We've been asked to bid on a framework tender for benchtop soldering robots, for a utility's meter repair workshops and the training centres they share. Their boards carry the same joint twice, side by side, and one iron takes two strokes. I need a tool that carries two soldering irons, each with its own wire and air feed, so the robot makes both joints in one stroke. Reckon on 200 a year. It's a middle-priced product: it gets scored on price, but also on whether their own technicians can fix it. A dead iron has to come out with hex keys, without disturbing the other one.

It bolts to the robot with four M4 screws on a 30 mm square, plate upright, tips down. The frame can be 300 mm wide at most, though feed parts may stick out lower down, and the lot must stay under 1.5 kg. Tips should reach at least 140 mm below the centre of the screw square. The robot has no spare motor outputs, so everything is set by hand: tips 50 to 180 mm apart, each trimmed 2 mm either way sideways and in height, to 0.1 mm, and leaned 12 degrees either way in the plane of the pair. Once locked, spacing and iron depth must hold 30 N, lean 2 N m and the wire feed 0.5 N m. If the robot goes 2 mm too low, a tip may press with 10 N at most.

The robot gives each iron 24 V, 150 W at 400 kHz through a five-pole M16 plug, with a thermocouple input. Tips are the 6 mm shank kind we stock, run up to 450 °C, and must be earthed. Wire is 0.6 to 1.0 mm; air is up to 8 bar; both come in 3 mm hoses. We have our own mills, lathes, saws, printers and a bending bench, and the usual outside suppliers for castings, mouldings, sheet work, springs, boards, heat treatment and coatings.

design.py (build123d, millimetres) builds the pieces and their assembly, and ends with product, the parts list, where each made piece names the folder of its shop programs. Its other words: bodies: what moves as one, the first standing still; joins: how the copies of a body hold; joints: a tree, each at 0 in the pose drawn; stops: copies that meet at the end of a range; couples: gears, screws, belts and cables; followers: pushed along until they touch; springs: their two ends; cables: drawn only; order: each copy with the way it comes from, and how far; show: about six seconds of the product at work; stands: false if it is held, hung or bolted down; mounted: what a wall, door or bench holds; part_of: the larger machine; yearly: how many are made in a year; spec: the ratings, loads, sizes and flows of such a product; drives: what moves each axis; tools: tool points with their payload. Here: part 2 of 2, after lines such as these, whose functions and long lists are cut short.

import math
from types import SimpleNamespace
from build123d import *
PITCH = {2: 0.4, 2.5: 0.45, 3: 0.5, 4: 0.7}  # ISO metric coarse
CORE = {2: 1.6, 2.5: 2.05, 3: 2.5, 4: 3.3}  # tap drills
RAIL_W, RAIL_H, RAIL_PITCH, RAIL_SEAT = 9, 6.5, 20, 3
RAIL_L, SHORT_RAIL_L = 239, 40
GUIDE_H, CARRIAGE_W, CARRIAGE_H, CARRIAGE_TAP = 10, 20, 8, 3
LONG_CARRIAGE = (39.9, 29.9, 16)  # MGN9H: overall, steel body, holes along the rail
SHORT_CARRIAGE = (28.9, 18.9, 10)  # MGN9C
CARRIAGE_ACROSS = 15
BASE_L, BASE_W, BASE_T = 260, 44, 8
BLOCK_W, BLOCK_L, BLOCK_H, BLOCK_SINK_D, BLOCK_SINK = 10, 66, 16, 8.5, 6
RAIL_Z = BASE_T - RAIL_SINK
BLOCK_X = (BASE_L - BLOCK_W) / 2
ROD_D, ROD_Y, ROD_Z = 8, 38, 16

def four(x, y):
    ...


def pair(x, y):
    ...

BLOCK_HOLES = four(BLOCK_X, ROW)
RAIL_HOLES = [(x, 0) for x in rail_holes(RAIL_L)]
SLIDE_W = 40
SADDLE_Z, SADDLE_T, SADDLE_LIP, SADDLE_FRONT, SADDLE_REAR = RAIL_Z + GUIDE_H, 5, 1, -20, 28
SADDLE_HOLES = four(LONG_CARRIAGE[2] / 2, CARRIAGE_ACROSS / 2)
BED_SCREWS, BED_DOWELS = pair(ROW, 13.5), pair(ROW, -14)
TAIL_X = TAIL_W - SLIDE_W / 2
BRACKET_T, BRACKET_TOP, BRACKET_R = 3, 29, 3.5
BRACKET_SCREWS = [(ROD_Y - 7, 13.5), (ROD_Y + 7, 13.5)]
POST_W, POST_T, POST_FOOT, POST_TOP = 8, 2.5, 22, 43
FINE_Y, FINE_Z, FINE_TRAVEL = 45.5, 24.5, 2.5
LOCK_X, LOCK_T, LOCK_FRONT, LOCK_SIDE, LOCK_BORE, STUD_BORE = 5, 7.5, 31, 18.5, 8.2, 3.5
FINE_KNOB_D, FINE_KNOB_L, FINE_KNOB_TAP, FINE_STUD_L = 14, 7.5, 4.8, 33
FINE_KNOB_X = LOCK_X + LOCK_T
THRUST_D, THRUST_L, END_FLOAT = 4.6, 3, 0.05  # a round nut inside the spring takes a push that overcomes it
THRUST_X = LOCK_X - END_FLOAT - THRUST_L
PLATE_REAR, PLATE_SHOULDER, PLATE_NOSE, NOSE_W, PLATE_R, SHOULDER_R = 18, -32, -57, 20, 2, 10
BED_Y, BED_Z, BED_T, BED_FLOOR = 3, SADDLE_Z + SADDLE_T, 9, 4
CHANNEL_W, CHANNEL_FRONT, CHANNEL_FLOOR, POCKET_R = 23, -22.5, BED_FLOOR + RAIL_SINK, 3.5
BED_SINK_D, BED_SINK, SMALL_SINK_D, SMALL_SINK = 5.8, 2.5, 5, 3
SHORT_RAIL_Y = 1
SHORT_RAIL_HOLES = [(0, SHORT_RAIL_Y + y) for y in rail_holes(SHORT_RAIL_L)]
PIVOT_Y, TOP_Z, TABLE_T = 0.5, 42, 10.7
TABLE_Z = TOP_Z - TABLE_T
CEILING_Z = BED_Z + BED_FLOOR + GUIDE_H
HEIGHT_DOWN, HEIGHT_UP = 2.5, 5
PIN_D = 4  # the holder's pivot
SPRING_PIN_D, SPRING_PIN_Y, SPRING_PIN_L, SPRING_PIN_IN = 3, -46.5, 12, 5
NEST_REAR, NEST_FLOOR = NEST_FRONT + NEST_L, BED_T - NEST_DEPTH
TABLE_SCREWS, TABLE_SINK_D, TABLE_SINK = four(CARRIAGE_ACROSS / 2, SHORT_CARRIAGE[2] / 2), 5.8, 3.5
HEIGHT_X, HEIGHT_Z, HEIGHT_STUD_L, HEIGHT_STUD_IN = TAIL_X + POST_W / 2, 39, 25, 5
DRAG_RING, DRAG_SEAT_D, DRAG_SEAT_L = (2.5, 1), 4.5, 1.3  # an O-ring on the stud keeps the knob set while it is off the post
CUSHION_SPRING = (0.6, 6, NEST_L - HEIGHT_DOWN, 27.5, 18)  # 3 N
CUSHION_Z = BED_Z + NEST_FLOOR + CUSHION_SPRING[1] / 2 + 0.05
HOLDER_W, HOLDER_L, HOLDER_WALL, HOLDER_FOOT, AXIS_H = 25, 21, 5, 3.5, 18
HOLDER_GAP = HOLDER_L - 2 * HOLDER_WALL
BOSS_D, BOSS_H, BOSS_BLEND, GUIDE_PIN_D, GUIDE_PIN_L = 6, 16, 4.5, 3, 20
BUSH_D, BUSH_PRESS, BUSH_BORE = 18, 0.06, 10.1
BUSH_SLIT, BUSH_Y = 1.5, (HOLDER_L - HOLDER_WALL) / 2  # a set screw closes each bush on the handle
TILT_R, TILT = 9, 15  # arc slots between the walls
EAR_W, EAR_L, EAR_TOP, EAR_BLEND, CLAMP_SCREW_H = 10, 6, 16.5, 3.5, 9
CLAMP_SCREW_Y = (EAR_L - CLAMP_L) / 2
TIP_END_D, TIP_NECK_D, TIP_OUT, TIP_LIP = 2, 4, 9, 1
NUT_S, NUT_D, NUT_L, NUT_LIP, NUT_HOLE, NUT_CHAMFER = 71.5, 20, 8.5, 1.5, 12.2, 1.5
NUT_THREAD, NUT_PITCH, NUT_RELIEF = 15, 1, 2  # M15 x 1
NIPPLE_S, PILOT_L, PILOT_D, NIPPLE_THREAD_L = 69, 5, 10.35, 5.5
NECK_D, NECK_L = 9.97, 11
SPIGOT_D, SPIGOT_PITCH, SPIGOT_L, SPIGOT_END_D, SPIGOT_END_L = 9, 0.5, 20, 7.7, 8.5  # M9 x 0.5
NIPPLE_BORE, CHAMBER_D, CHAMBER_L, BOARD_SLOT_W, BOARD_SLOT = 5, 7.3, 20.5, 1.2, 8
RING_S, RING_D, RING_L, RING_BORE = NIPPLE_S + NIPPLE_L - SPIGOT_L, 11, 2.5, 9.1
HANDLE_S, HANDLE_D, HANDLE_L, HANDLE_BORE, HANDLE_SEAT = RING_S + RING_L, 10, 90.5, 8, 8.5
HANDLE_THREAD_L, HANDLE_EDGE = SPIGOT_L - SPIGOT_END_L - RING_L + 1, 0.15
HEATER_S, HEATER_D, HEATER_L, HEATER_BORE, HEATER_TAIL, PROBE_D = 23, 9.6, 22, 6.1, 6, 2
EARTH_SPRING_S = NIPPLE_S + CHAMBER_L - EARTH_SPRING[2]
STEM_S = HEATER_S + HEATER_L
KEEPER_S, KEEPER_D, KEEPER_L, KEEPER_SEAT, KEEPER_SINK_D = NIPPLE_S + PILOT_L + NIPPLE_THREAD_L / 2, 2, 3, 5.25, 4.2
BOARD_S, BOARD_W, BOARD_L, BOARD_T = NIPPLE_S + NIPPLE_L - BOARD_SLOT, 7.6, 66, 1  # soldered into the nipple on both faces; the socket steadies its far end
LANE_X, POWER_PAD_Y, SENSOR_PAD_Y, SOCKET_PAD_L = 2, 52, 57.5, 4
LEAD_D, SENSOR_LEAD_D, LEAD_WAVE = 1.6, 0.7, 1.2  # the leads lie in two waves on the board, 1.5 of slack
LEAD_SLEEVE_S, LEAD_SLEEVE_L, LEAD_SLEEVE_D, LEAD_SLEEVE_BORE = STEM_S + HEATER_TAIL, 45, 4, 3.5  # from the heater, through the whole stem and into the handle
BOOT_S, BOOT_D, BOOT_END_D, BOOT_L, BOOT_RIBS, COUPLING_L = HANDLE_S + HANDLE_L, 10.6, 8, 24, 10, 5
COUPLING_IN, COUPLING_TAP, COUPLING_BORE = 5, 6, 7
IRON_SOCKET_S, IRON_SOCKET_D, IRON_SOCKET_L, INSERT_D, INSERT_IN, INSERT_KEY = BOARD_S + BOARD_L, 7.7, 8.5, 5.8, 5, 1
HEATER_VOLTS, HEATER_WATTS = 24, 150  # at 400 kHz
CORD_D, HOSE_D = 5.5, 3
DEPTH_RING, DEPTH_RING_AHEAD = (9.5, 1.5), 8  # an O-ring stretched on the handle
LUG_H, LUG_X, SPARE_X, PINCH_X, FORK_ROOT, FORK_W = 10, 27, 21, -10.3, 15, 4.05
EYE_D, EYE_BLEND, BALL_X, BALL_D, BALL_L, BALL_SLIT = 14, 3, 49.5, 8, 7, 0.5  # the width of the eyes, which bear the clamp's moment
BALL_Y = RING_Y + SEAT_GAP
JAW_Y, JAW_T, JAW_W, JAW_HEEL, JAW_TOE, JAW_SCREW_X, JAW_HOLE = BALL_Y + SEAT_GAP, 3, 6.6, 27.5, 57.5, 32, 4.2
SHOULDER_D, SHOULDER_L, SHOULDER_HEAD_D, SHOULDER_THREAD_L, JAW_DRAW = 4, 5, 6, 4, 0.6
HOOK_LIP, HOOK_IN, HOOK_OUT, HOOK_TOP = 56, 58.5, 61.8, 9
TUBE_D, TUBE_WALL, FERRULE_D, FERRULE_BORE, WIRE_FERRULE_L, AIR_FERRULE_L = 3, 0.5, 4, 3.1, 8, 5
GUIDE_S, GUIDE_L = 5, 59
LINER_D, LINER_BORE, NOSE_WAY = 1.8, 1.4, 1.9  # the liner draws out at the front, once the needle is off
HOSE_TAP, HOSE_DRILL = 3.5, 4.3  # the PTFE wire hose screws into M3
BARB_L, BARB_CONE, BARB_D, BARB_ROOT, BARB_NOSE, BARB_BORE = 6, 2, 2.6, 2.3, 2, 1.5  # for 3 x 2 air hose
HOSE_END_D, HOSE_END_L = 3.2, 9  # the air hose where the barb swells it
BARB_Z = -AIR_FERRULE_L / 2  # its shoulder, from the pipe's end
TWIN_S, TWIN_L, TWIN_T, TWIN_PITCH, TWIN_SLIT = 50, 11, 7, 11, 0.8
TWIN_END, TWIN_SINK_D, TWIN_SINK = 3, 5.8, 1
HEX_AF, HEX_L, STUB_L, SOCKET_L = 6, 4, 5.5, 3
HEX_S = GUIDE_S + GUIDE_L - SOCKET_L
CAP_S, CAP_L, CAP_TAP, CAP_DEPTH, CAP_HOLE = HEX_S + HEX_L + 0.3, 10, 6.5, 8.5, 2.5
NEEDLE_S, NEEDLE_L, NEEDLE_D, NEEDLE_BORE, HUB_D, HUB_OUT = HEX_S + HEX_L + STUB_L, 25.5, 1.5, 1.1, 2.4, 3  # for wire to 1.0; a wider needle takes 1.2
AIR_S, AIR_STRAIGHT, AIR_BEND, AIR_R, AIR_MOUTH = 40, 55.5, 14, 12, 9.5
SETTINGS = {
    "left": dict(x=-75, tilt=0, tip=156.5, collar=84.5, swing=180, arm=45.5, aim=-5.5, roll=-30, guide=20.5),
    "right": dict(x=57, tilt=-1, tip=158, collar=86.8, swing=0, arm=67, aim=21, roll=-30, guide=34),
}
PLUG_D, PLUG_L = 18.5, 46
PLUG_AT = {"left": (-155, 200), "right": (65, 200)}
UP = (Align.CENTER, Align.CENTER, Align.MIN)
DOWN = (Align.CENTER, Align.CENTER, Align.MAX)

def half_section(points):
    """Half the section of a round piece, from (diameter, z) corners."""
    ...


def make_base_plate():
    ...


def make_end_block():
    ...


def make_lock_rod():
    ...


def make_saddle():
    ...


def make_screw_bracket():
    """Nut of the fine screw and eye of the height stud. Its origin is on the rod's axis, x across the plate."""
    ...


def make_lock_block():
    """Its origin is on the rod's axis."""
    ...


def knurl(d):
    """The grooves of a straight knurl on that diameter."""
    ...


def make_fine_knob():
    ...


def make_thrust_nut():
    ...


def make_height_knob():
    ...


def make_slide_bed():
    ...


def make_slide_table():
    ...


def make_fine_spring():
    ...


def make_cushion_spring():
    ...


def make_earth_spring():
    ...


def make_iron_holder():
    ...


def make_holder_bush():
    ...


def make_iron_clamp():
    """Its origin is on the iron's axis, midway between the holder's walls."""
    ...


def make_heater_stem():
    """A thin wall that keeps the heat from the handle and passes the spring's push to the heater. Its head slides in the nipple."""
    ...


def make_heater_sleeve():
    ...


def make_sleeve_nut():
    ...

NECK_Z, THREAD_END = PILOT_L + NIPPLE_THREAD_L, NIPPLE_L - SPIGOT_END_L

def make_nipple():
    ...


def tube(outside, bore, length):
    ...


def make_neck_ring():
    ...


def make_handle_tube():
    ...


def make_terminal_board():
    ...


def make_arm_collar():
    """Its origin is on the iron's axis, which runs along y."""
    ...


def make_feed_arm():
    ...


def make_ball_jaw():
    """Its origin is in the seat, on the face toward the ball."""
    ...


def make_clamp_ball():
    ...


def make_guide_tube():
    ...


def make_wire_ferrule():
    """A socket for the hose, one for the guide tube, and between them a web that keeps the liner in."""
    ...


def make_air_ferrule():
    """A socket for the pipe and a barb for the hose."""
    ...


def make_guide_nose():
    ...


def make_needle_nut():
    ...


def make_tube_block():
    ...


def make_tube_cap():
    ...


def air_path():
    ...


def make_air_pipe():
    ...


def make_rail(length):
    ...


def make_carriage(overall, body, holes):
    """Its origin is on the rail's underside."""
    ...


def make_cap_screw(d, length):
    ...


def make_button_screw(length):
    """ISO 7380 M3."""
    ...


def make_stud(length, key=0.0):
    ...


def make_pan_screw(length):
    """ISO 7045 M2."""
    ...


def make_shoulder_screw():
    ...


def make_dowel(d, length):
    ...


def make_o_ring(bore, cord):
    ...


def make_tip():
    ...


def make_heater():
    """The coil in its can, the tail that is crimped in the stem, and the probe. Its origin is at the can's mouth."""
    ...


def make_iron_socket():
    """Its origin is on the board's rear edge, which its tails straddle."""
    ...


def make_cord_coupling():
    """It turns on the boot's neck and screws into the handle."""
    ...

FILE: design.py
def make_cord_boot():
    """The keyed insert, the neck for the coupling and the ribbed strain relief, moulded on the cord. Its origin is on the handle's end."""
    mouth, step, taper = IRON_SOCKET_S + IRON_SOCKET_L - BOOT_S, (BOOT_L - COUPLING_L) / BOOT_RIBS, (BOOT_D - BOOT_END_D) / BOOT_RIBS
    outside = [(0, mouth - INSERT_IN), (INSERT_D, mouth - INSERT_IN), (INSERT_D, mouth + 0.2), (IRON_SOCKET_D, mouth + 0.2), (IRON_SOCKET_D, -COUPLING_IN), (COUPLING_BORE - 0.1, -COUPLING_IN), (COUPLING_BORE - 0.1, COUPLING_L)]
    for k in range(BOOT_RIBS):
        z, d = COUPLING_L + k * step, BOOT_D - taper * (k + 1)
        outside += [(d - 1.2, z), (d - 1.2, z + 0.7), (d, z + 0.7), (d, z + step)]
    with BuildPart() as boot:
        revolve(half_section(outside + [(CORD_D, BOOT_L), (CORD_D, COUPLING_L), (0, COUPLING_L)]), Axis.Z)
        with Locations((INSERT_D / 2, 0, mouth)):
            Box(INSERT_KEY + 0.1, INSERT_KEY + 0.1, INSERT_IN, align=DOWN, mode=Mode.SUBTRACT)
    return boot.part


def make_plug():
    """Its origin is at the cord clamp."""
    with BuildPart() as plug:
        revolve(half_section([(CORD_D, 0), (11, 0), (11, 8), (14.5, 12), (14.5, 30), (PLUG_D, 30), (PLUG_D, 38), (12.5, 38), (12.5, PLUG_L), (0, PLUG_L), (0, 12), (CORD_D, 12)]), Axis.Z)
        with Locations((0, 0, 4)):
            Box(5, 16, 6)  # cord clamp
        with Locations(*[Plane((2.5, y, 4), z_dir=(1, 0, 0)) for y in (-6.2, 6.2)]):
            Cylinder(1.7, 1.6, align=UP)  # its screws
        extrude(knurl(PLUG_D).moved(Pos(Z=32)), 6, mode=Mode.SUBTRACT)  # coupling ring
        with Locations((0, 0, PLUG_L)):
            with PolarLocations(3.5, 5, 36):
                Hole(0.9, 6)
            with Locations((12.5 / 2, 0)):
                Box(2.4, 2, 7, align=DOWN, mode=Mode.SUBTRACT)  # keyway
    return plug.part


def make_needle():
    flange, hub = CAP_S + CAP_DEPTH - NEEDLE_S, CAP_S + CAP_L + HUB_OUT - NEEDLE_S
    with BuildPart() as needle:
        outside = [(CORE[4] - 0.1, 0), (CORE[4] - 0.1, flange), (HUB_D, flange), (HUB_D, hub), (NEEDLE_D, hub), (NEEDLE_D, NEEDLE_L)]
        revolve(half_section(outside + [(NEEDLE_BORE, NEEDLE_L), (NEEDLE_BORE, 1.5), (LINER_BORE + 0.1, 0)]), Axis.Z)
        fillet([e for e in needle.edges().filter_by(GeomType.CIRCLE) if abs(e.center().Z - hub) < 0.01 and e.radius > NEEDLE_D / 2 + 0.1], 0.4)
    return needle.part


# ================================================================ where things stand
ALONG_X, ALONG_Y, AGAINST_X, AGAINST_Y = Rot(0, 90, 0), Rot(-90, 0, 0), Rot(0, -90, 0), Rot(90, 0, 0)  # turn a piece's z that way


def head(name, number):
    """The frames of one head, from the rail out."""
    h = SimpleNamespace(name=name, n=number, **SETTINGS[name])
    h.slide = Pos(h.x, 0, 0)
    h.table = h.slide * Pos(0, PIVOT_Y, 0)
    h.holder = h.table * Pos(0, 0, TOP_Z) * Rot(0, 0, h.tilt)
    h.axis = h.holder * Pos(0, 0, AXIS_H)
    h.iron = h.axis * Pos(0, -h.tip, 0) * ALONG_Y
    h.lug = h.axis * Pos(0, h.collar - h.tip, 0) * Rot(0, h.swing, 0)
    h.strip = h.lug * Pos(LUG_X, 0, 0) * Rot(0, 0, -h.arm)
    h.ball = h.strip * Pos(BALL_X, BALL_Y, 0) * Rot(0, 0, h.aim) * AGAINST_Y * Rot(0, 0, h.roll)
    h.tubes = h.ball * Pos(0, 0, -h.guide)
    h.twin = h.tubes * Pos(TWIN_PITCH / 2, 0, TWIN_S + TWIN_L / 2) * Rot(h.swing, 0, 0)
    h.air = h.tubes * Pos(TWIN_PITCH, 0, AIR_S)
    h.plug = Pos(*PLUG_AT[name], PLUG_D / 2) * AGAINST_X
    return h


HEADS = LEFT, RIGHT = head("left", 1), head("right", 2)

if __name__ == "__main__":
    m3 = {length: make_cap_screw(3, length) for length in (5, 6, 8, 10, 12, 16)}
    m25x10 = make_cap_screw(2.5, 10)

    def both(piece, place):
        return [place(h) * piece for h in HEADS]

    def each(piece, places, place):
        return [place(h, *p) * piece for h in HEADS for p in places]

    end_block, set_screw, quarter = make_end_block(), make_stud(4, key=1.5), Rot(0, 0, 90)
    assembly = Compound(children=[
        Pos(0, 0, 0) * make_base_plate(),  # Base plate-1
        Pos(0, 0, RAIL_Z) * make_rail(RAIL_L),  # Rail-1
        *[Pos(x, y, RAIL_Z + RAIL_SEAT) * m3[8] for x, y in RAIL_HOLES[1:-1]],  # Rail screw
        *[Pos(x, y, RAIL_Z + RAIL_SEAT) * m3[8] for x, y in (RAIL_HOLES[0], RAIL_HOLES[-1])],  # Rail end screw
        *[Pos(x, 0, BASE_T) * end_block for x in (-BLOCK_X, BLOCK_X)],  # End block
        *[Pos(x, y, BASE_T + BLOCK_H - BLOCK_SINK) * m3[16] for x, y in BLOCK_HOLES],  # End block screw
        Pos(-BASE_L / 2, ROD_Y, ROD_Z) * ALONG_X * make_lock_rod(),  # Lock rod-1
        *[Pos(x, ROD_Y, ROD_Z + ROD_D / 2 + 4) * set_screw for x in (-BLOCK_X, BLOCK_X)],  # Rod set screw
        *both(make_carriage(*LONG_CARRIAGE), lambda h: h.slide * Pos(0, 0, RAIL_Z)),  # Carriage
        *both(make_saddle(), lambda h: h.slide * Pos(0, 0, SADDLE_Z)),  # Saddle
        *both(make_screw_bracket(), lambda h: h.slide * Pos(TAIL_X, ROD_Y, ROD_Z)),  # Screw bracket
        *each(m3[8], BRACKET_SCREWS, lambda h, y, z: h.slide * Pos(TAIL_X + BRACKET_T, y, z) * ALONG_X),  # Bracket screw
        *both(make_lock_block(), lambda h: h.slide * Pos(LOCK_X, ROD_Y, ROD_Z)),  # Lock block
        *both(m3[12], lambda h: h.slide * Pos(LOCK_X + LOCK_T / 2, ROD_Y + ROD_D / 2 + 12, ROD_Z) * ALONG_Y),  # Lock screw
        *both(make_fine_knob(), lambda h: h.slide * Pos(FINE_KNOB_X, FINE_Y, FINE_Z) * ALONG_X),  # Fine knob
        *both(make_stud(FINE_STUD_L), lambda h: h.slide * Pos(FINE_KNOB_X + FINE_KNOB_TAP - 0.3, FINE_Y, FINE_Z) * ALONG_X),  # Fine screw
        *both(make_thrust_nut(), lambda h: h.slide * Pos(THRUST_X, FINE_Y, FINE_Z) * ALONG_X),  # Thrust nut
        *both(make_fine_spring(), lambda h: h.slide * Pos(TAIL_X + BRACKET_T, FINE_Y, FINE_Z) * ALONG_X),  # Fine spring
        *each(make_dowel(3, 8), BED_DOWELS, lambda h, x, y: h.slide * Pos(x, y, SADDLE_Z)),  # Bed dowel
        *both(make_slide_bed(), lambda h: h.slide * Pos(0, 0, BED_Z)),  # Slide bed
        *each(m25x10, BED_SCREWS, lambda h, x, y: h.slide * Pos(x, y, BED_Z + BED_T - SMALL_SINK)),  # Bed screw
        *each(m3[10], SADDLE_HOLES, lambda h, x, y: h.slide * Pos(x, y, BED_Z + CHANNEL_FLOOR - BED_SINK)),  # Carriage screw
        *both(make_rail(SHORT_RAIL_L), lambda h: h.slide * Pos(0, SHORT_RAIL_Y, BED_Z + BED_FLOOR) * quarter),  # Short rail
        *each(m3[8], SHORT_RAIL_HOLES, lambda h, x, y: h.slide * Pos(x, y, BED_Z + BED_FLOOR + RAIL_SEAT)),  # Short rail screw
        *both(make_carriage(*SHORT_CARRIAGE), lambda h: h.table * Pos(0, 0, BED_Z + BED_FLOOR) * quarter),  # Short carriage
        *both(make_cushion_spring(), lambda h: h.slide * Pos(0, NEST_REAR, CUSHION_Z) * AGAINST_Y),  # Cushion spring
        *both(make_slide_table(), lambda h: h.table * Pos(0, 0, TABLE_Z)),  # Slide table
        *both(make_dowel(SPRING_PIN_D, SPRING_PIN_L), lambda h: h.table * Pos(0, SPRING_PIN_Y, TABLE_Z + SPRING_PIN_IN - SPRING_PIN_L)),  # Spring pin
        *each(m3[5], TABLE_SCREWS, lambda h, x, y: h.table * Pos(x, y, TOP_Z - TABLE_SINK)),  # Table screw
        *both(make_stud(HEIGHT_STUD_L), lambda h: h.table * Pos(HEIGHT_X, PLATE_REAR - HEIGHT_STUD_IN + HEIGHT_STUD_L, HEIGHT_Z) * ALONG_Y),  # Height stud
        *both(make_height_knob(), lambda h: h.slide * Pos(HEIGHT_X, SADDLE_REAR + POST_T, HEIGHT_Z) * ALONG_Y),  # Height knob
        *both(make_o_ring(*DRAG_RING), lambda h: h.slide * Pos(HEIGHT_X, SADDLE_REAR + POST_T + DRAG_SEAT_L - DRAG_RING[1] / 2, HEIGHT_Z) * ALONG_Y),  # Drag ring
        *both(make_dowel(PIN_D, 8), lambda h: h.table * Pos(0, 0, TOP_Z + HOLDER_FOOT - 8.5)),  # Pivot pin
        *both(make_iron_holder(), lambda h: h.holder),  # Iron holder
        *each(m3[8], pair(TILT_R, 0), lambda h, x, y: h.table * Pos(x, y, TOP_Z + HOLDER_FOOT)),  # Tilt screw
        *each(make_holder_bush(), [(-HOLDER_L / 2,), (HOLDER_GAP / 2,)], lambda h, y: h.axis * Pos(0, y, 0) * ALONG_Y),  # Holder bush
        *each(make_stud(3, key=1.5), [(-BUSH_Y,), (BUSH_Y,)], lambda h, y: h.axis * Pos(-(BUSH_D + BUSH_PRESS) / 2 - 3, y, 0) * AGAINST_X),  # Bush screw
        *both(make_dowel(GUIDE_PIN_D, GUIDE_PIN_L), lambda h: h.axis * Pos(0, -GUIDE_PIN_L / 2, BOSS_H) * ALONG_Y),  # Guide pin
        *both(make_iron_clamp(), lambda h: h.axis),  # Iron clamp
        *both(make_button_screw(10), lambda h: h.axis * Pos(-EAR_W / 2, CLAMP_SCREW_Y, CLAMP_SCREW_H) * AGAINST_X),  # Iron clamp screw
        *both(make_handle_tube(), lambda h: h.iron * Pos(0, 0, HANDLE_S)),  # Handle tube
        *both(make_nipple(), lambda h: h.iron * Pos(0, 0, NIPPLE_S)),  # Nipple
        *both(make_neck_ring(), lambda h: h.iron * Pos(0, 0, RING_S)),  # Neck ring
        *both(make_terminal_board(), lambda h: h.iron * Pos(0, BOARD_T / 2, BOARD_S) * AGAINST_Y),  # Terminal board
        *both(make_iron_socket(), lambda h: h.iron * Pos(0, 0, IRON_SOCKET_S)),  # Iron socket
        *both(make_earth_spring(), lambda h: h.iron * Pos(0, 0, EARTH_SPRING_S)),  # Earth spring
        *both(make_heater(), lambda h: h.iron * Pos(0, 0, HEATER_S)),  # Heater
        *both(make_heater_stem(), lambda h: h.iron * Pos(0, 0, STEM_S)),  # Heater stem
        *both(make_pan_screw(KEEPER_L), lambda h: h.iron * Pos(0, -KEEPER_SEAT, KEEPER_S) * AGAINST_Y),  # Keeper screw
        *both(tube(LEAD_SLEEVE_D, LEAD_SLEEVE_BORE, LEAD_SLEEVE_L), lambda h: h.iron * Pos(0, 0, LEAD_SLEEVE_S)),  # Lead sleeve
        *both(make_tip(), lambda h: h.iron),  # Tip
        *both(make_heater_sleeve(), lambda h: h.iron * Pos(0, 0, TIP_OUT) * Rot(0, 0, 45)),  # Heater sleeve
        *both(make_sleeve_nut(), lambda h: h.iron * Pos(0, 0, NUT_S)),  # Sleeve nut
        *both(make_cord_coupling(), lambda h: h.iron * Pos(0, 0, BOOT_S)),  # Cord coupling
        *both(make_cord_boot(), lambda h: h.iron * Pos(0, 0, BOOT_S)),  # Cord boot
        RIGHT.axis * Pos(0, -HOLDER_L / 2 - DEPTH_RING_AHEAD, 0) * ALONG_Y * make_o_ring(*DEPTH_RING),  # Depth ring-1
        *both(make_plug(), lambda h: h.plug),  # Plug
        *both(make_arm_collar(), lambda h: h.lug),  # Arm collar
        *both(m3[10], lambda h: h.lug * Pos(PINCH_X, 0, LUG_H / 2)),  # Collar screw
        *both(m3[10], lambda h: h.lug * Pos(LUG_X, 0, LUG_H / 2)),  # Arm screw
        *both(make_feed_arm(), lambda h: h.strip),  # Feed arm
        *both(make_ball_jaw(), lambda h: h.strip * Pos(BALL_X, JAW_Y, 0) * ALONG_Y),  # Ball jaw
        *both(make_shoulder_screw(), lambda h: h.strip * Pos(JAW_SCREW_X, JAW_Y + JAW_T, 0) * ALONG_Y),  # Jaw screw
        *both(make_clamp_ball(), lambda h: h.ball),  # Clamp ball
        *both(make_guide_tube(), lambda h: h.tubes * Pos(0, 0, GUIDE_S)),  # Guide tube
        *both(tube(LINER_D, LINER_BORE, NEEDLE_S - GUIDE_S), lambda h: h.tubes * Pos(0, 0, GUIDE_S)),  # Wire liner
        *both(make_wire_ferrule(), lambda h: h.tubes),  # Wire ferrule
        *both(make_guide_nose(), lambda h: h.tubes * Pos(0, 0, HEX_S)),  # Guide nose
        *both(make_needle(), lambda h: h.tubes * Pos(0, 0, NEEDLE_S)),  # Needle
        *both(make_needle_nut(), lambda h: h.tubes * Pos(0, 0, CAP_S)),  # Needle nut
        *both(make_tube_block(), lambda h: h.twin * AGAINST_Y),  # Tube block
        *both(make_tube_cap(), lambda h: h.twin * ALONG_Y),  # Tube cap
        *both(m3[6], lambda h: h.twin * Pos(0, TWIN_T / 2 - TWIN_SINK, 0) * ALONG_Y),  # Tube block screw
        *both(make_air_pipe(), lambda h: h.air),  # Air pipe
        *both(make_air_ferrule(), lambda h: h.air * Pos(0, 0, BARB_Z)),  # Air ferrule
        *both(tube(HOSE_END_D, BARB_ROOT, HOSE_END_L), lambda h: h.air * Pos(0, 0, BARB_Z - HOSE_END_L)),  # Air hose
    ])


# ================================================================ product
def at(frame, x=0, y=0, z=0):
    return [round(v, 4) for v in (frame * Pos(x, y, z)).position]


def way(frame, x=0, y=0, z=0):
    return [round(v, 6) for v in (frame * Pos(x, y, z)).position - frame.position]


def copies(h, *names):
    """This head's copies; (name, count) where it has several."""
    counted = [name if isinstance(name, tuple) else (name, 1) for name in names]
    return [f"{name}-{(h.n - 1) * count + k + 1}" for name, count in counted for k in range(count)]


def made(name, material, finish, **more):
    return {name: {"folder": name.lower().replace(" ", "_"), "material": material, "finish": finish, **more}}


def thread(male, d, start, end, pitch=None):
    return {"male": male, "d": d, "pitch": pitch or PITCH[d], "from": list(start), "to": list(end)}


def carriage_threads(holes):
    return [thread(False, 3, (x, y, GUIDE_H), (x, y, GUIDE_H - CARRIAGE_TAP)) for x, y in four(holes / 2, CARRIAGE_ACROSS / 2)]


ALUMINIUM, STEEL, STAINLESS, BRASS = "aluminium 6061-T6", "free-cutting steel 11SMnPb30", "stainless steel 303", "brass C360"
TOUGH = "alloy steel 42CrMo4"  # the arm is cut from quenched and tempered bar, the jaw is hardened after cutting
MIRROR = "chrome"  # mirror-polished stainless, not plated
LONG_GUIDE, SHORT_GUIDE = "MGN9H linear guide, rail 239 with two carriages", "MGN9C linear guide, rail 40 with one carriage"
CORD_SET = "screened cord 5.5 mm with moulded-on keyed plug M9 x 0.5, 5 poles, 7 A, and ribbed strain relief"
SCREWS = {"Rail screw": "M3x8", "End block screw": "M3x16", "Bracket screw": "M3x8", "Lock screw": "M3x12", "Bed screw": "M2.5x10", "Carriage screw": "M3x10", "Short rail screw": "M3x8",
          "Table screw": "M3x5", "Tilt screw": "M3x8", "Collar screw": "M3x10", "Arm screw": "M3x10", "Tube block screw": "M3x6"}
PIECES = {
    **made("Base plate", ALUMINIUM, "aluminium"), **made("End block", ALUMINIUM, "aluminium"), **made("Lock rod", "hardened shaft steel", "chrome"),
    **made("Saddle", ALUMINIUM, "aluminium"), **made("Screw bracket", STEEL, "nickel", threads=[thread(False, 3, (0, FINE_Y - ROD_Y, FINE_Z - ROD_Z), (BRACKET_T, FINE_Y - ROD_Y, FINE_Z - ROD_Z))]), **made("Lock block", ALUMINIUM, "aluminium"),
    **made("Thrust nut", BRASS, "brass", threads=[thread(False, 3, (0, 0, 0), (0, 0, THRUST_L))]),
    **made("Fine knob", BRASS, "brass"), **made("Height knob", BRASS, "brass"), **made("Slide bed", ALUMINIUM, "aluminium"), **made("Slide table", ALUMINIUM, "aluminium"),
    **made("Fine spring", "stainless steel 304", "stainless steel"), **made("Cushion spring", "stainless steel 304", "stainless steel"), **made("Earth spring", "stainless steel 304", "stainless steel"),
    **made("Iron holder", ALUMINIUM, "nickel"), **made("Holder bush", "phenolic laminate", "black plastic"), **made("Iron clamp", STEEL, "nickel"),
    **made("Handle tube", "stainless steel 304", MIRROR, threads=[thread(False, SPIGOT_D, (0, 0, 0), (0, 0, HANDLE_THREAD_L), SPIGOT_PITCH), thread(False, SPIGOT_D, (0, 0, HANDLE_L), (0, 0, HANDLE_L - COUPLING_TAP), SPIGOT_PITCH)]),
    **made("Neck ring", ALUMINIUM, "aluminium"), **made("Terminal board", "FR4", "green plastic"),
    **made("Nipple", BRASS, "brass", threads=[thread(True, NUT_THREAD, (0, 0, PILOT_L), (0, 0, NECK_Z), NUT_PITCH), thread(True, SPIGOT_D, (0, 0, THREAD_END), (0, 0, NECK_Z + NECK_L + 1.5), SPIGOT_PITCH)]),
    **made("Sleeve nut", "phenolic laminate", "black plastic", threads=[thread(False, NUT_THREAD, (0, 0, NUT_L), (0, 0, NUT_LIP + NUT_RELIEF), NUT_PITCH)]),
    **made("Heater sleeve", STAINLESS, MIRROR), **made("Heater stem", "stainless steel 304", "stainless steel"),
    **made("Arm collar", STEEL, "nickel"), **made("Feed arm", TOUGH, "nickel"), **made("Ball jaw", TOUGH, "blackened steel"), **made("Clamp ball", STAINLESS, "stainless steel"),
    **made("Guide tube", "stainless steel 304", "stainless steel"), **made("Air pipe", "stainless steel 304", "stainless steel"),  # hard-drawn needle tube
    **made("Wire ferrule", STAINLESS, "stainless steel"), **made("Air ferrule", STAINLESS, "stainless steel"), **made("Tube block", STEEL, "grey steel"), **made("Tube cap", STEEL, "grey steel"),
    **made("Guide nose", STAINLESS, "stainless steel", threads=[thread(True, 4, (0, 0, HEX_L + 1.1), (0, 0, HEX_L + STUB_L))]),
    **made("Needle nut", STAINLESS, "stainless steel", threads=[thread(False, 4, (0, 0, 0), (0, 0, CAP_TAP))]),
    **{name: {"bought": f"ISO4762 {size}", "finish": "blackened steel"} for name, size in SCREWS.items()},
    "Rail end screw": {"bought": "ISO4762 M3x8", "finish": "stainless steel"},
    "Rod set screw": {"bought": "ISO4026 M3x4", "finish": "blackened steel"}, "Bush screw": {"bought": "ISO4026 M3x3", "finish": "blackened steel"},
    "Iron clamp screw": {"bought": "ISO7380 M3x10", "finish": "blackened steel"},
    "Fine screw": {"bought": f"ROD M3x{FINE_STUD_L}"}, "Height stud": {"bought": f"ROD M3x{HEIGHT_STUD_L}"}, "Keeper screw": {"bought": f"ISO7045 M{KEEPER_D}x{KEEPER_L}", "finish": "stainless steel"},
    "Jaw screw": {"bought": f"socket shoulder screw M3, shoulder {SHOULDER_D} x {SHOULDER_L}", "material": "alloy steel", "finish": "blackened steel", "grams": 1.3,
                  "threads": [thread(True, 3, (0, 0, -SHOULDER_L), (0, 0, -SHOULDER_L - SHOULDER_THREAD_L))]},
    "Bed dowel": {"bought": "ISO2338 3x8"}, "Spring pin": {"bought": f"ISO2338 {SPRING_PIN_D}x{SPRING_PIN_L}"}, "Pivot pin": {"bought": "ISO2338 4x8"}, "Guide pin": {"bought": f"ISO2338 3x{GUIDE_PIN_L}"},
    "Depth ring": {"bought": "ORING 9.5x1.5", "material": "rubber FKM", "finish": "black rubber"}, "Drag ring": {"bought": "ORING 2.5x1", "material": "rubber NBR", "finish": "black rubber"},
    "Rail": {"bought": LONG_GUIDE, "material": "hardened steel", "finish": "steel", "grams": 91},
    "Carriage": {"bought": LONG_GUIDE, "material": "hardened steel", "finish": "steel", "grams": 26, "threads": carriage_threads(LONG_CARRIAGE[2])},
    "Short rail": {"bought": SHORT_GUIDE, "material": "hardened steel", "finish": "steel", "grams": 15},
    "Short carriage": {"bought": SHORT_GUIDE, "material": "hardened steel", "finish": "steel", "grams": 16, "threads": carriage_threads(SHORT_CARRIAGE[2])},
    "Tip": {"bought": "soldering tip for high-frequency irons, conical 2 mm, shank 6, iron-plated 0.15, chromed, point tinned", "material": "copper", "finish": "chrome", "grams": 7.5},
    "Heater": {"bought": "high-frequency induction heater core 24 V 150 W for 6 mm tips, screened silver coil, sprung type K thermocouple probe, mica-glass leads",
               "material": "stainless steel", "finish": "stainless steel", "grams": 6},
    "Lead sleeve": {"bought": "heat-cleaned glass braid sleeving, bore 3.5, for 650 C", "material": "glass fibre", "finish": "white paint", "grams": 0.3},
    "Iron socket": {"bought": "keyed miniature socket, 5 poles, 7 A, for a board's edge", "material": "PPS-GF40", "finish": "black plastic", "grams": 1},
    "Cord coupling": {"bought": CORD_SET, "material": "brass", "finish": "black paint", "grams": 3, "threads": [thread(True, SPIGOT_D, (0, 0, 0), (0, 0, -COUPLING_IN), SPIGOT_PITCH)]},
    "Cord boot": {"bought": CORD_SET, "material": "rubber TPU", "finish": "black rubber", "grams": 2},
    "Plug": {"bought": "keyed circular plug M16, 5 poles, 7 A, with coupling ring and cord clamp", "material": "zinc", "finish": "chrome", "grams": 16},
    "Needle": {"bought": "solder feed needle 1.5 x 1.1 with hub", "material": "stainless steel", "finish": "stainless steel", "grams": 0.5},
    "Air hose": {"bought": "polyurethane air hose 3 x 2, 1 MPa", "material": "rubber TPU", "finish": "clear", "grams": 0.1},
    "Wire liner": {"bought": "PTFE tubing 1.8 x 1.4", "material": "PTFE", "finish": "white plastic", "grams": 0.2},
}

BODIES, JOINS, JOINTS, STOPS, COUPLES, FOLLOWERS, SPRINGS = {"frame": []}, [], [], [], [], [], []
# How far each setting goes from where it stands, until two pieces meet; "clear" first takes needle and air pipe away from the iron.
# The arm hinges on its middle hole here; its screw fits any of the nine, 45.6 in all
TRAVELS = {
    "left": dict(depth=[-16.5, 41.9], swing=None, arm=[-26, 10.8], arm_clear={"left knuckle.lean": 30}, tilt=27, lean=[-17, 33], ball_clear={"left arm": 10},
                 guide={"slide": [-24.2, 9], "turn": [-180, 180]}, guide_clear={"left arm": 10}),
    "right": dict(depth=[-15, 7.25], swing=[-232, 50], arm=[-7.5, 32.3], arm_clear={"right knuckle.lean": -6, "right guide.slide": -8}, tilt=18.5, lean=[-6.5, 41.8], ball_clear={"right arm": 30, "right guide.slide": 10},
                  guide={"slide": [-8.8, 22.1], "turn": [-133, 6]}, guide_clear={"right arm": 30}),
}
AIR_TRAVEL = {"slide": [-35.5, TWIN_S - AIR_S - AIR_FERRULE_L / 2], "turn": [-180, 180]}

KNOB_OFF = PIVOT_Y + PLATE_REAR + HEIGHT_STUD_L - HEIGHT_STUD_IN - SADDLE_REAR - POST_T + PITCH[3]  # the height knob leaves its stud
TURN = 360 / PITCH[3]  # degrees of a knob for one millimetre
for h in HEADS:
    def b(name):
        return f"{h.name} {name}"

    def c(*names):
        return copies(h, *names)

    BODIES |= {
        b("lock"): c("Lock block", "Lock screw"),
        b("fine knob"): c("Fine knob", "Fine screw", "Thrust nut"),
        b("slide"): c("Carriage", "Saddle", "Screw bracket", ("Bracket screw", 2), "Fine spring", ("Bed dowel", 2), "Slide bed", ("Bed screw", 2), ("Carriage screw", 4), "Short rail", ("Short rail screw", 2), "Cushion spring"),
        b("height knob"): c("Height knob", "Drag ring"),
        b("table"): c("Short carriage", "Slide table", "Spring pin", ("Table screw", 4), "Height stud", "Pivot pin", ("Tilt screw", 2)),
        b("holder"): c("Iron holder", ("Holder bush", 2), ("Bush screw", 2), "Guide pin", "Iron clamp", "Iron clamp screw"),
        b("iron"): c("Handle tube", "Nipple", "Neck ring", "Terminal board", "Iron socket", "Earth spring", "Heater", "Heater stem", "Keeper screw", "Lead sleeve", "Tip", "Heater sleeve", "Sleeve nut",
                     "Cord coupling", "Cord boot") + ["Depth ring-1"] * (h is RIGHT),
        b("collar"): c("Arm collar", "Collar screw", "Arm screw"),
        b("arm"): c("Feed arm", "Ball jaw", "Jaw screw"),
        b("ball"): c("Clamp ball"),
        b("guide"): c("Guide tube", "Wire liner", "Wire ferrule", "Guide nose", "Needle", "Needle nut", "Tube block", "Tube cap", "Tube block screw"),
        b("air pipe"): c("Air pipe", "Air ferrule", "Air hose"),
    }
    JOINS += [[copy, *c(host), how] for name, host, how in [
        (("Bed dowel", 2), "Saddle", "press"), ("Spring pin", "Slide table", "press"), ("Pivot pin", "Slide table", "press"), (("Holder bush", 2), "Iron holder", "press"), ("Guide pin", "Iron holder", "press"),
        ("Drag ring", "Height knob", "press"),  # squeezed between its seat and the stud
        ("Air hose", "Air ferrule", "press"), ("Heater stem", "Heater", "crimp"), ("Iron socket", "Terminal board", "solder"), ("Terminal board", "Nipple", "solder"),
        ("Tube block", "Guide tube", "clamp"), ("Tube cap", "Guide tube", "clamp"),
        ("Guide nose", "Guide tube", "solder"), ("Air ferrule", "Air pipe", "solder"),  # silver solder by torch
        ("Wire ferrule", "Guide tube", "glue"),  # retaining compound
        ("Fine screw", "Fine knob", "glue"), ("Thrust nut", "Fine screw", "glue"), ("Height stud", "Slide table", "glue"),  # threadlocker
        ("Handle tube", "Nipple", "glue"),  # threadlocker for 180 C, which a spanner undoes
    ] for copy in c(name)]
    other, goes = RIGHT if h is LEFT else LEFT, SimpleNamespace(**TRAVELS[h.name])
    outward, inward = math.copysign(BLOCK_X - BLOCK_W / 2 - SLIDE_W / 2, h.x) - h.x, other.x - math.copysign(SLIDE_W, other.x) - h.x
    JOINTS += [
        {"name": b("spacing"), "type": "slide", "on": "frame", "moves": b("lock"), "at": at(h.slide, LOCK_X, ROD_Y, ROD_Z), "axis": [1, 0, 0], "range": sorted([outward, inward]), "holds_by": [*c("Lock screw"), "Lock rod-1"]},
        {"name": b("fine knob"), "type": "hinge", "on": b("lock"), "moves": b("fine knob"), "at": at(h.slide, LOCK_X, FINE_Y, FINE_Z), "axis": [1, 0, 0], "range": [-FINE_TRAVEL * TURN, FINE_TRAVEL * TURN]},
        {"name": b("fine"), "type": "slide", "on": b("lock"), "moves": b("slide"), "at": at(h.slide, 0, 0, SADDLE_Z), "axis": [1, 0, 0], "range": [-FINE_TRAVEL, FINE_TRAVEL]},
        {"name": b("height"), "type": "slide", "on": b("slide"), "moves": b("table"), "at": at(h.table, 0, 0, CEILING_Z), "axis": [0, 1, 0], "range": [-HEIGHT_DOWN, HEIGHT_UP]},
        {"name": b("height knob"), "type": "screw", "on": b("table"), "moves": b("height knob"), "at": at(h.slide, HEIGHT_X, SADDLE_REAR + POST_T, HEIGHT_Z), "axis": [0, 1, 0], "pitch": PITCH[3],
         "range": [-HEIGHT_UP * TURN, KNOB_OFF * TURN], "comes_out": True},
        {"name": b("tilt"), "type": "hinge", "on": b("table"), "moves": b("holder"), "at": at(h.holder), "axis": [0, 0, 1], "range": [-TILT - h.tilt, TILT - h.tilt], "holds_by": c("Iron holder", "Slide table")},
        {"name": b("depth"), "type": "slide", "on": b("holder"), "moves": b("iron"), "at": at(h.axis), "axis": way(h.axis, y=1), "range": goes.depth, "holds_by": c("Iron clamp", "Handle tube")},
        {"name": b("swing"), "type": "hinge", "on": b("iron"), "moves": b("collar"), "at": at(h.lug), "axis": way(h.lug, y=1), **({"range": goes.swing} if goes.swing else {}), "holds_by": c("Arm collar", "Nipple")},
        {"name": b("arm"), "type": "hinge", "on": b("collar"), "moves": b("arm"), "at": at(h.strip), "axis": way(h.strip, z=1), "range": goes.arm, "after": goes.arm_clear, "holds_by": c("Arm collar", "Feed arm")},
        {"name": b("knuckle"), "type": "ball", "on": b("arm"), "moves": b("ball"), "at": at(h.ball), "axis": way(h.ball, z=1),
         "range": {"tilt": [-goes.tilt, goes.tilt], "lean": goes.lean, "turn": [-180, 180]}, "after": goes.ball_clear, "holds_by": c("Ball jaw", "Clamp ball")},
        {"name": b("guide"), "type": "turn-slide", "on": b("ball"), "moves": b("guide"), "at": at(h.ball), "axis": way(h.ball, z=1), "range": goes.guide, "after": goes.guide_clear, "holds_by": c("Clamp ball", "Guide tube")},
        {"name": b("air pipe"), "type": "turn-slide", "on": b("guide"), "moves": b("air pipe"), "at": at(h.air, z=TWIN_S - AIR_S), "axis": way(h.air, z=1), "range": AIR_TRAVEL, "holds_by": c("Tube block", "Air pipe")},
    ]
    COUPLES.append({"follows": b("fine"), "drive": b("fine knob"), "ratio": -1 / TURN, "between": c("Screw bracket", "Fine screw")})
    FOLLOWERS.append({"joint": b("height"), "between": c("Height knob", "Screw bracket"), "toward": -1})
    SPRINGS += [
        {"copy": c("Fine spring")[0], "from": [b("slide"), at(h.slide, TAIL_X + BRACKET_T, FINE_Y, FINE_Z)], "to": [b("lock"), at(h.slide, LOCK_X, FINE_Y, FINE_Z)]},
        {"copy": c("Cushion spring")[0], "from": [b("slide"), at(h.slide, 0, NEST_REAR, CUSHION_Z)], "to": [b("table"), at(h.slide, 0, NEST_REAR - CUSHION_SPRING[2], CUSHION_Z)]},
    ]
    STOPS += [
        {"joint": b("spacing"), "at": outward, "between": c("Saddle", "End block")},
        {"joint": b("spacing"), "at": inward, "between": ["Saddle-1", "Saddle-2"]},
        {"joint": b("height"), "at": -HEIGHT_DOWN, "between": c("Spring pin", "Slide bed")},
        {"joint": b("height"), "at": HEIGHT_UP, "between": c("Slide table", "Short rail")},
    ]
JOINS.append(["Depth ring-1", "Handle tube-2", "press"])

# Supply: each iron has its own 24 V, 6.25 A, 400 kHz channel of the host's temperature controller, which holds the fuse, the cut-out and the stop circuit.
# Plug pins 1 and 2: heater, 0.75 mm2 cores to the iron's socket, the board's wide lanes and the coil. Pins 3 and 4: type K extension cores to the socket, the pads beside it and the probe.
# Pin 5 and the screen: earth along the board's middle lanes to its front pads, then through nipple, earth spring, stem and the heater's can to the tip.
# Hoses from the host: solder wire to each guide, air at up to 0.8 MPa to each pipe.
LYING = CORD_D / 2
CORD_WAYS = {  # each cord ends in a loop of slack for the whole spacing
    "left": [((-82, 90, 50), (-0.3, 1, -0.5)), ((-100, 190, LYING), (-0.1, 1, 0)), ((-165, 255, LYING), (-1, 0, 0)), ((-230, 195, LYING), (0, -1, 0)), ((-175, 135, LYING), (1, 0, 0)), ((-125, 172, 5), (0, 1, 0))],
    "right": [((43, 98, 55), (-0.45, 1, -0.2)), ((8, 143, 27), (-1, 0.8, -0.7)), ((-40, 215, LYING), (0, 1, 0)), ((35, 285, LYING), (1, 0, 0)), ((115, 240, LYING), (0, -1, 0))]}
WIRE_HOSE_WAYS = {
    "left": [((-188, -68, 56), (-1, 0.35, -0.25)), ((-221, -83, 40), (-0.4, -1, -0.45)), ((-208, -185, 9), (0.45, -1, -0.15)), ((-124, -279, 1.5), (1, -0.6, 0)), ((-70, -302, 1.5), (1, -0.35, 0))],
    "right": [((180, -75, 45), (1, -0.05, -0.4)), ((250, -98, 12), (1, -0.45, -0.45))]}
AIR_HOSE_WAYS = {
    "left": [((-170, -101, 62), (-1, 0.45, -0.25)), ((-194, -100, 47), (-0.1, -1, -0.8)), ((-169, -148, 28), (0.65, -1, -0.35)), ((-65, -301, 1.5), (0.7, -1, 0))],
    "right": [((146, -104, 49), (1, 0.25, -0.25)), ((240, -115, 10), (1, -0.3, -0.45))]}
CABLES = []
for h in HEADS:
    iron, back = f"{h.name} iron", way(h.iron, z=1)

    def loose(points):
        """The first bend travels with the head; the rest lies still."""
        return [["frame" if k else f"{h.name} slide", list(p), list(d)] for k, (p, d) in enumerate(points)]

    def lead(d, finish, *points):
        return {"d": d, "finish": finish, "through": [[iron, at(h.iron, *p), back] for p in points]}

    CABLES += [
        {"d": CORD_D, "finish": "black rubber", "through": [[iron, at(h.iron, z=BOOT_S + COUPLING_L), back], [iron, at(h.iron, z=BOOT_S + BOOT_L), back], *loose(CORD_WAYS[h.name]),
                                                            ["frame", at(h.plug), [-1, 0, 0]], ["frame", at(h.plug, z=12), [-1, 0, 0]]]},
        {"d": HOSE_D, "finish": "clear", "through": [[f"{h.name} guide", at(h.tubes, z=HOSE_TAP), way(h.tubes, z=-1)], [f"{h.name} guide", at(h.tubes, z=-4), way(h.tubes, z=-1)], *loose(WIRE_HOSE_WAYS[h.name])]},
        {"d": HOSE_D, "finish": "clear", "through": [[f"{h.name} air pipe", at(h.air, z=BARB_Z - HOSE_END_L), way(h.air, z=-1)], [f"{h.name} air pipe", at(h.air, z=-20), way(h.air, z=-1)], *loose(AIR_HOSE_WAYS[h.name])]},
    ]
    for side in (-1, 1):
        for across, pad, d, bundled in ((side, POWER_PAD_Y, LEAD_D, 0.6), (-side, SENSOR_PAD_Y, SENSOR_LEAD_D, 0.8)):
            y, beside = side * (BOARD_T + d) / 2, across * 0.7
            waves = [(beside + side * LEAD_WAVE * (-1) ** k, y, BOARD_S + POWER_PAD_Y - k * (POWER_PAD_Y - BOARD_SLOT) / 4.5) for k in (4, 3, 2, 1)]
            CABLES.append(lead(d, "glass fibre", (across * bundled, side * bundled, LEAD_SLEEVE_S), (across * bundled, side * bundled, LEAD_SLEEVE_S + LEAD_SLEEVE_L), (beside, y, BOARD_S), (beside, y, BOARD_S + BOARD_SLOT - 3),
                               *waves, (across * LANE_X, y, BOARD_S + pad)))


def put(names, direction=(0, 0, 1), travel=30, **more):
    return {"put": names, "from": list(direction), "travel": travel, **more}


def path(names, *moves, **more):
    return {"put": names, "path": [list(move) for move in moves], **more}


def under_carriage(h):
    return [f"Rail screw-{k + 1}" for k, (x, _) in enumerate(RAIL_HOLES[1:-1]) if abs(x - h.x) < LONG_CARRIAGE[0] / 2 + 4]


ORDER = [
    {"put": ["Base plate-1"]},
    put(["Rail-1", "Carriage-1", "Carriage-2"]),
    put(["Rail end screw-1", "Rail end screw-2"]),
    put([name for k in range(len(RAIL_HOLES) - 2) if (name := f"Rail screw-{k + 1}") not in under_carriage(LEFT) + under_carriage(RIGHT)]),
    put(under_carriage(LEFT), aside={"Carriage-1": [60, 0, 0]}),
    put(under_carriage(RIGHT), aside={"Carriage-2": [-60, 0, 0]}),
]
for h in HEADS:
    def c(*names):
        return copies(h, *names)

    first, second = c(("Short rail screw", 2))
    ORDER += [
        {"group": f"{h.name} saddle", "steps": [{"put": c("Saddle")}, put(c(("Bed dowel", 2))), put(c("Screw bracket"), (1, 0, 0), 40), put(c(("Bracket screw", 2)), (1, 0, 0), 45)]},
        put([f"@{h.name} saddle"]), put(c("Slide bed")), put(c(("Bed screw", 2), ("Carriage screw", 4))), put(c("Short rail", "Short carriage")),
        put([first], aside={c("Short carriage")[0]: [0, 10, 0]}), put([second], aside={c("Short carriage")[0]: [0, -7.5, 0]}), put(c("Cushion spring")),
        {"group": f"{h.name} table", "steps": [{"put": c("Slide table")}, put(c("Spring pin"), (0, 0, -1)), put(c("Pivot pin"))]},
        {"group": f"{h.name} knob", "steps": [{"put": c("Height knob")}, put(c("Drag ring"), (0, -1, 0), 10)]},
        path([f"@{h.name} table"], (0, -HEIGHT_DOWN, 0), (0, 0, 30)),  # lowered at the foot of its travel, where the pin is clear of the spring
        put(c(("Table screw", 4))), put(c("Height stud"), (0, 1, 0), 40), put([f"@{h.name} knob"], (0, 1, 0)),
        {"group": f"{h.name} lock", "steps": [{"put": c("Fine knob")}, put(c("Fine screw"), (-1, 0, 0)), put(c("Lock block"), (-1, 0, 0), 40), put(c("Thrust nut"), (-1, 0, 0)), put(c("Fine spring"), (-1, 0, 0))]},
        path([f"@{h.name} lock"], (10, 0, 0), (0, 40, 0)),
    ]
ORDER += [put(["End block-1", "End block-2"]), put(["Lock rod-1"], (1, 0, 0), BASE_L + 5), put([f"End block screw-{k + 1}" for k in range(4)]),  # the rod squares the blocks before they are screwed down
          put(["Rod set screw-1", "Rod set screw-2"]), put(["Lock screw-1", "Lock screw-2"], (0, 1, 0))]
for h in HEADS:
    def c(*names):
        return copies(h, *names)

    front, rear, ahead, behind = way(h.axis, y=-1), way(h.axis, y=1), way(h.tubes, z=1), way(h.tubes, z=-1)
    front_bush, rear_bush = c(("Holder bush", 2))
    ORDER += [
        {"group": f"{h.name} holder", "steps": [{"put": c("Iron holder")}, put([front_bush], front), put([rear_bush], rear)]},
        put([f"@{h.name} holder"]), put(c(("Tilt screw", 2)), travel=50), put(c("Iron clamp"), travel=40), put(c("Guide pin"), rear), put(c("Iron clamp screw"), way(h.axis, x=-1), 20),
        {"group": f"{h.name} heater", "steps": [{"put": c("Heater")}, put(c("Lead sleeve"), rear), put(c("Heater stem"), rear, 65)]},
        {"group": f"{h.name} board", "steps": [{"put": c("Terminal board")}, put(c("Iron socket"), rear)]},
        {"group": f"{h.name} iron", "steps": [
            {"put": c("Nipple")}, put([f"@{h.name} board"], rear), put(c("Arm collar"), rear, 105), put(c("Collar screw"), way(h.lug, z=1)), put(c("Neck ring"), rear, 95),
            put(c("Earth spring"), front), put([f"@{h.name} heater"], front, 40), put(c("Keeper screw"), way(h.iron, y=-1), 10),
            put(c("Handle tube"), rear, 95), put(c("Tip"), front, 35), put(c("Heater sleeve"), front, 80), put(c("Sleeve nut"), front, 85),
            *[put(["Depth ring-1"], rear, 55)] * (h is RIGHT)]},
        put([f"@{h.name} iron"], front, 95), put(c(("Bush screw", 2)), way(h.axis, x=-1), 10), put(c("Cord coupling", "Cord boot"), rear),
        {"group": f"{h.name} needle", "steps": [{"put": c("Guide tube")}, put(c("Guide nose"), ahead), put(c("Wire liner"), ahead, 70), put(c("Needle"), ahead), put(c("Needle nut"), ahead, 35)]},
        {"group": f"{h.name} pipe", "steps": [{"put": c("Air pipe")}, put(c("Air ferrule"), behind)]},
        {"group": f"{h.name} guide", "steps": [{"put": c("Tube block")}, *[put(names, way(h.twin, y=1)) for names in ([f"@{h.name} needle"], [f"@{h.name} pipe"], c("Tube cap"), c("Tube block screw"))]]},
        {"group": f"{h.name} arm", "steps": [
            {"put": c("Feed arm")}, put(c("Clamp ball"), way(h.strip, y=1), 20),
            path(c("Ball jaw"), way(h.strip, x=-3, y=2), way(h.strip, y=20), turn={"at": at(h.strip, HOOK_LIP, JAW_Y + JAW_T), "axis": way(h.strip, z=-1), "angle": 25}),
            put(c("Jaw screw"), way(h.strip, y=1)), put([f"@{h.name} guide"], ahead, 45), put(c("Wire ferrule"), behind)]},
        put([f"@{h.name} arm"], way(h.lug, x=1), 40), put(c("Arm screw"), way(h.lug, z=1), 20), put(c("Air hose"), behind, 8),
    ]
ORDER.append(put(["Plug-1", "Plug-2"]))


def both_heads(seconds, **moves):
    return {"move": {f"{h.name} {joint.replace('__', '.').replace('_', ' ')}": value for joint, values in moves.items() for h, value in zip(HEADS, values)}, "seconds": seconds}


SHOW = [
    both_heads(0.8, spacing=(-20, 38), arm=(9, 14), guide__slide=(-4, -4)),  # spread the heads and clear the tips
    both_heads(1.2, spacing=(25, -7), tilt=(12, -11), swing=(55, -55), fine_knob=(720, -720)),  # match two joints on the board and lean the irons in
    both_heads(0.8, depth=(-5, -3.5), knuckle__lean=(6, 6), air_pipe__slide=(4, 4)),  # level the tips, aim the air
    both_heads(0.8, arm=(0, 0), guide__slide=(0, 0), knuckle__lean=(0, 0)),  # bring each needle back toward its tip
    both_heads(0.8, height_knob=(1440, 1440)),
    both_heads(0.8, height_knob=(-1440, -1440)),  # lift off
    both_heads(1.2, spacing=(0, 0), tilt=(0, 0), swing=(0, 0), fine_knob=(0, 0), height_knob=(0, 0), depth=(0, 0), air_pipe__slide=(0, 0)),
]

HOLDS = {"spacing": {"newtons": 30}, "depth": {"newtons": 30}, "tilt": {"newton_metres": 2}, "swing": {"newton_metres": 0.5}, "arm": {"newton_metres": 0.5}}  # what each locked setting bears
AIR_OUTLET = tuple(air_path() @ 0.99)

product = {
    "name": "Dual soldering iron end effector",
    "yearly": 200,
    "pieces": PIECES,
    "bodies": BODIES,
    "joins": JOINS,
    "joints": JOINTS,
    "stops": STOPS,
    "couples": COUPLES,
    "followers": FOLLOWERS,
    "springs": SPRINGS,
    "drives": [],
    "tools": [{"on": f"Tip-{h.n}", "at": at(h.iron), "payload_kg": 0} for h in HEADS],
    "cables": CABLES,
    "order": ORDER,
    "show": SHOW,
    "stands": False,
    "mounted": ["Base plate-1"],
    "part_of": "benchtop soldering robot",
    "spec": {
        "grams": 1200,
        "volts": HEATER_VOLTS, "watts": len(HEADS) * HEATER_WATTS, "hot": {copy: 450 for h in HEADS for copy in copies(h, "Heater", "Tip")},
        "mates": [["Base plate-1", "M4"]],
        "loads": [{"on": f"Tip-{h.n}", "newtons": 10, "way": way(h.iron, z=1), "at": at(h.iron)} for h in HEADS]
        + [{"joint": f"{h.name} {joint}", **load} for h in HEADS for joint, load in HOLDS.items()],
        "flows": [{"of": "air", "bar": 8, "in": at(h.air, z=BARB_Z - BARB_L + 1), "out": at(h.air, *AIR_OUTLET), "bore": BARB_BORE} for h in HEADS],
    },
}
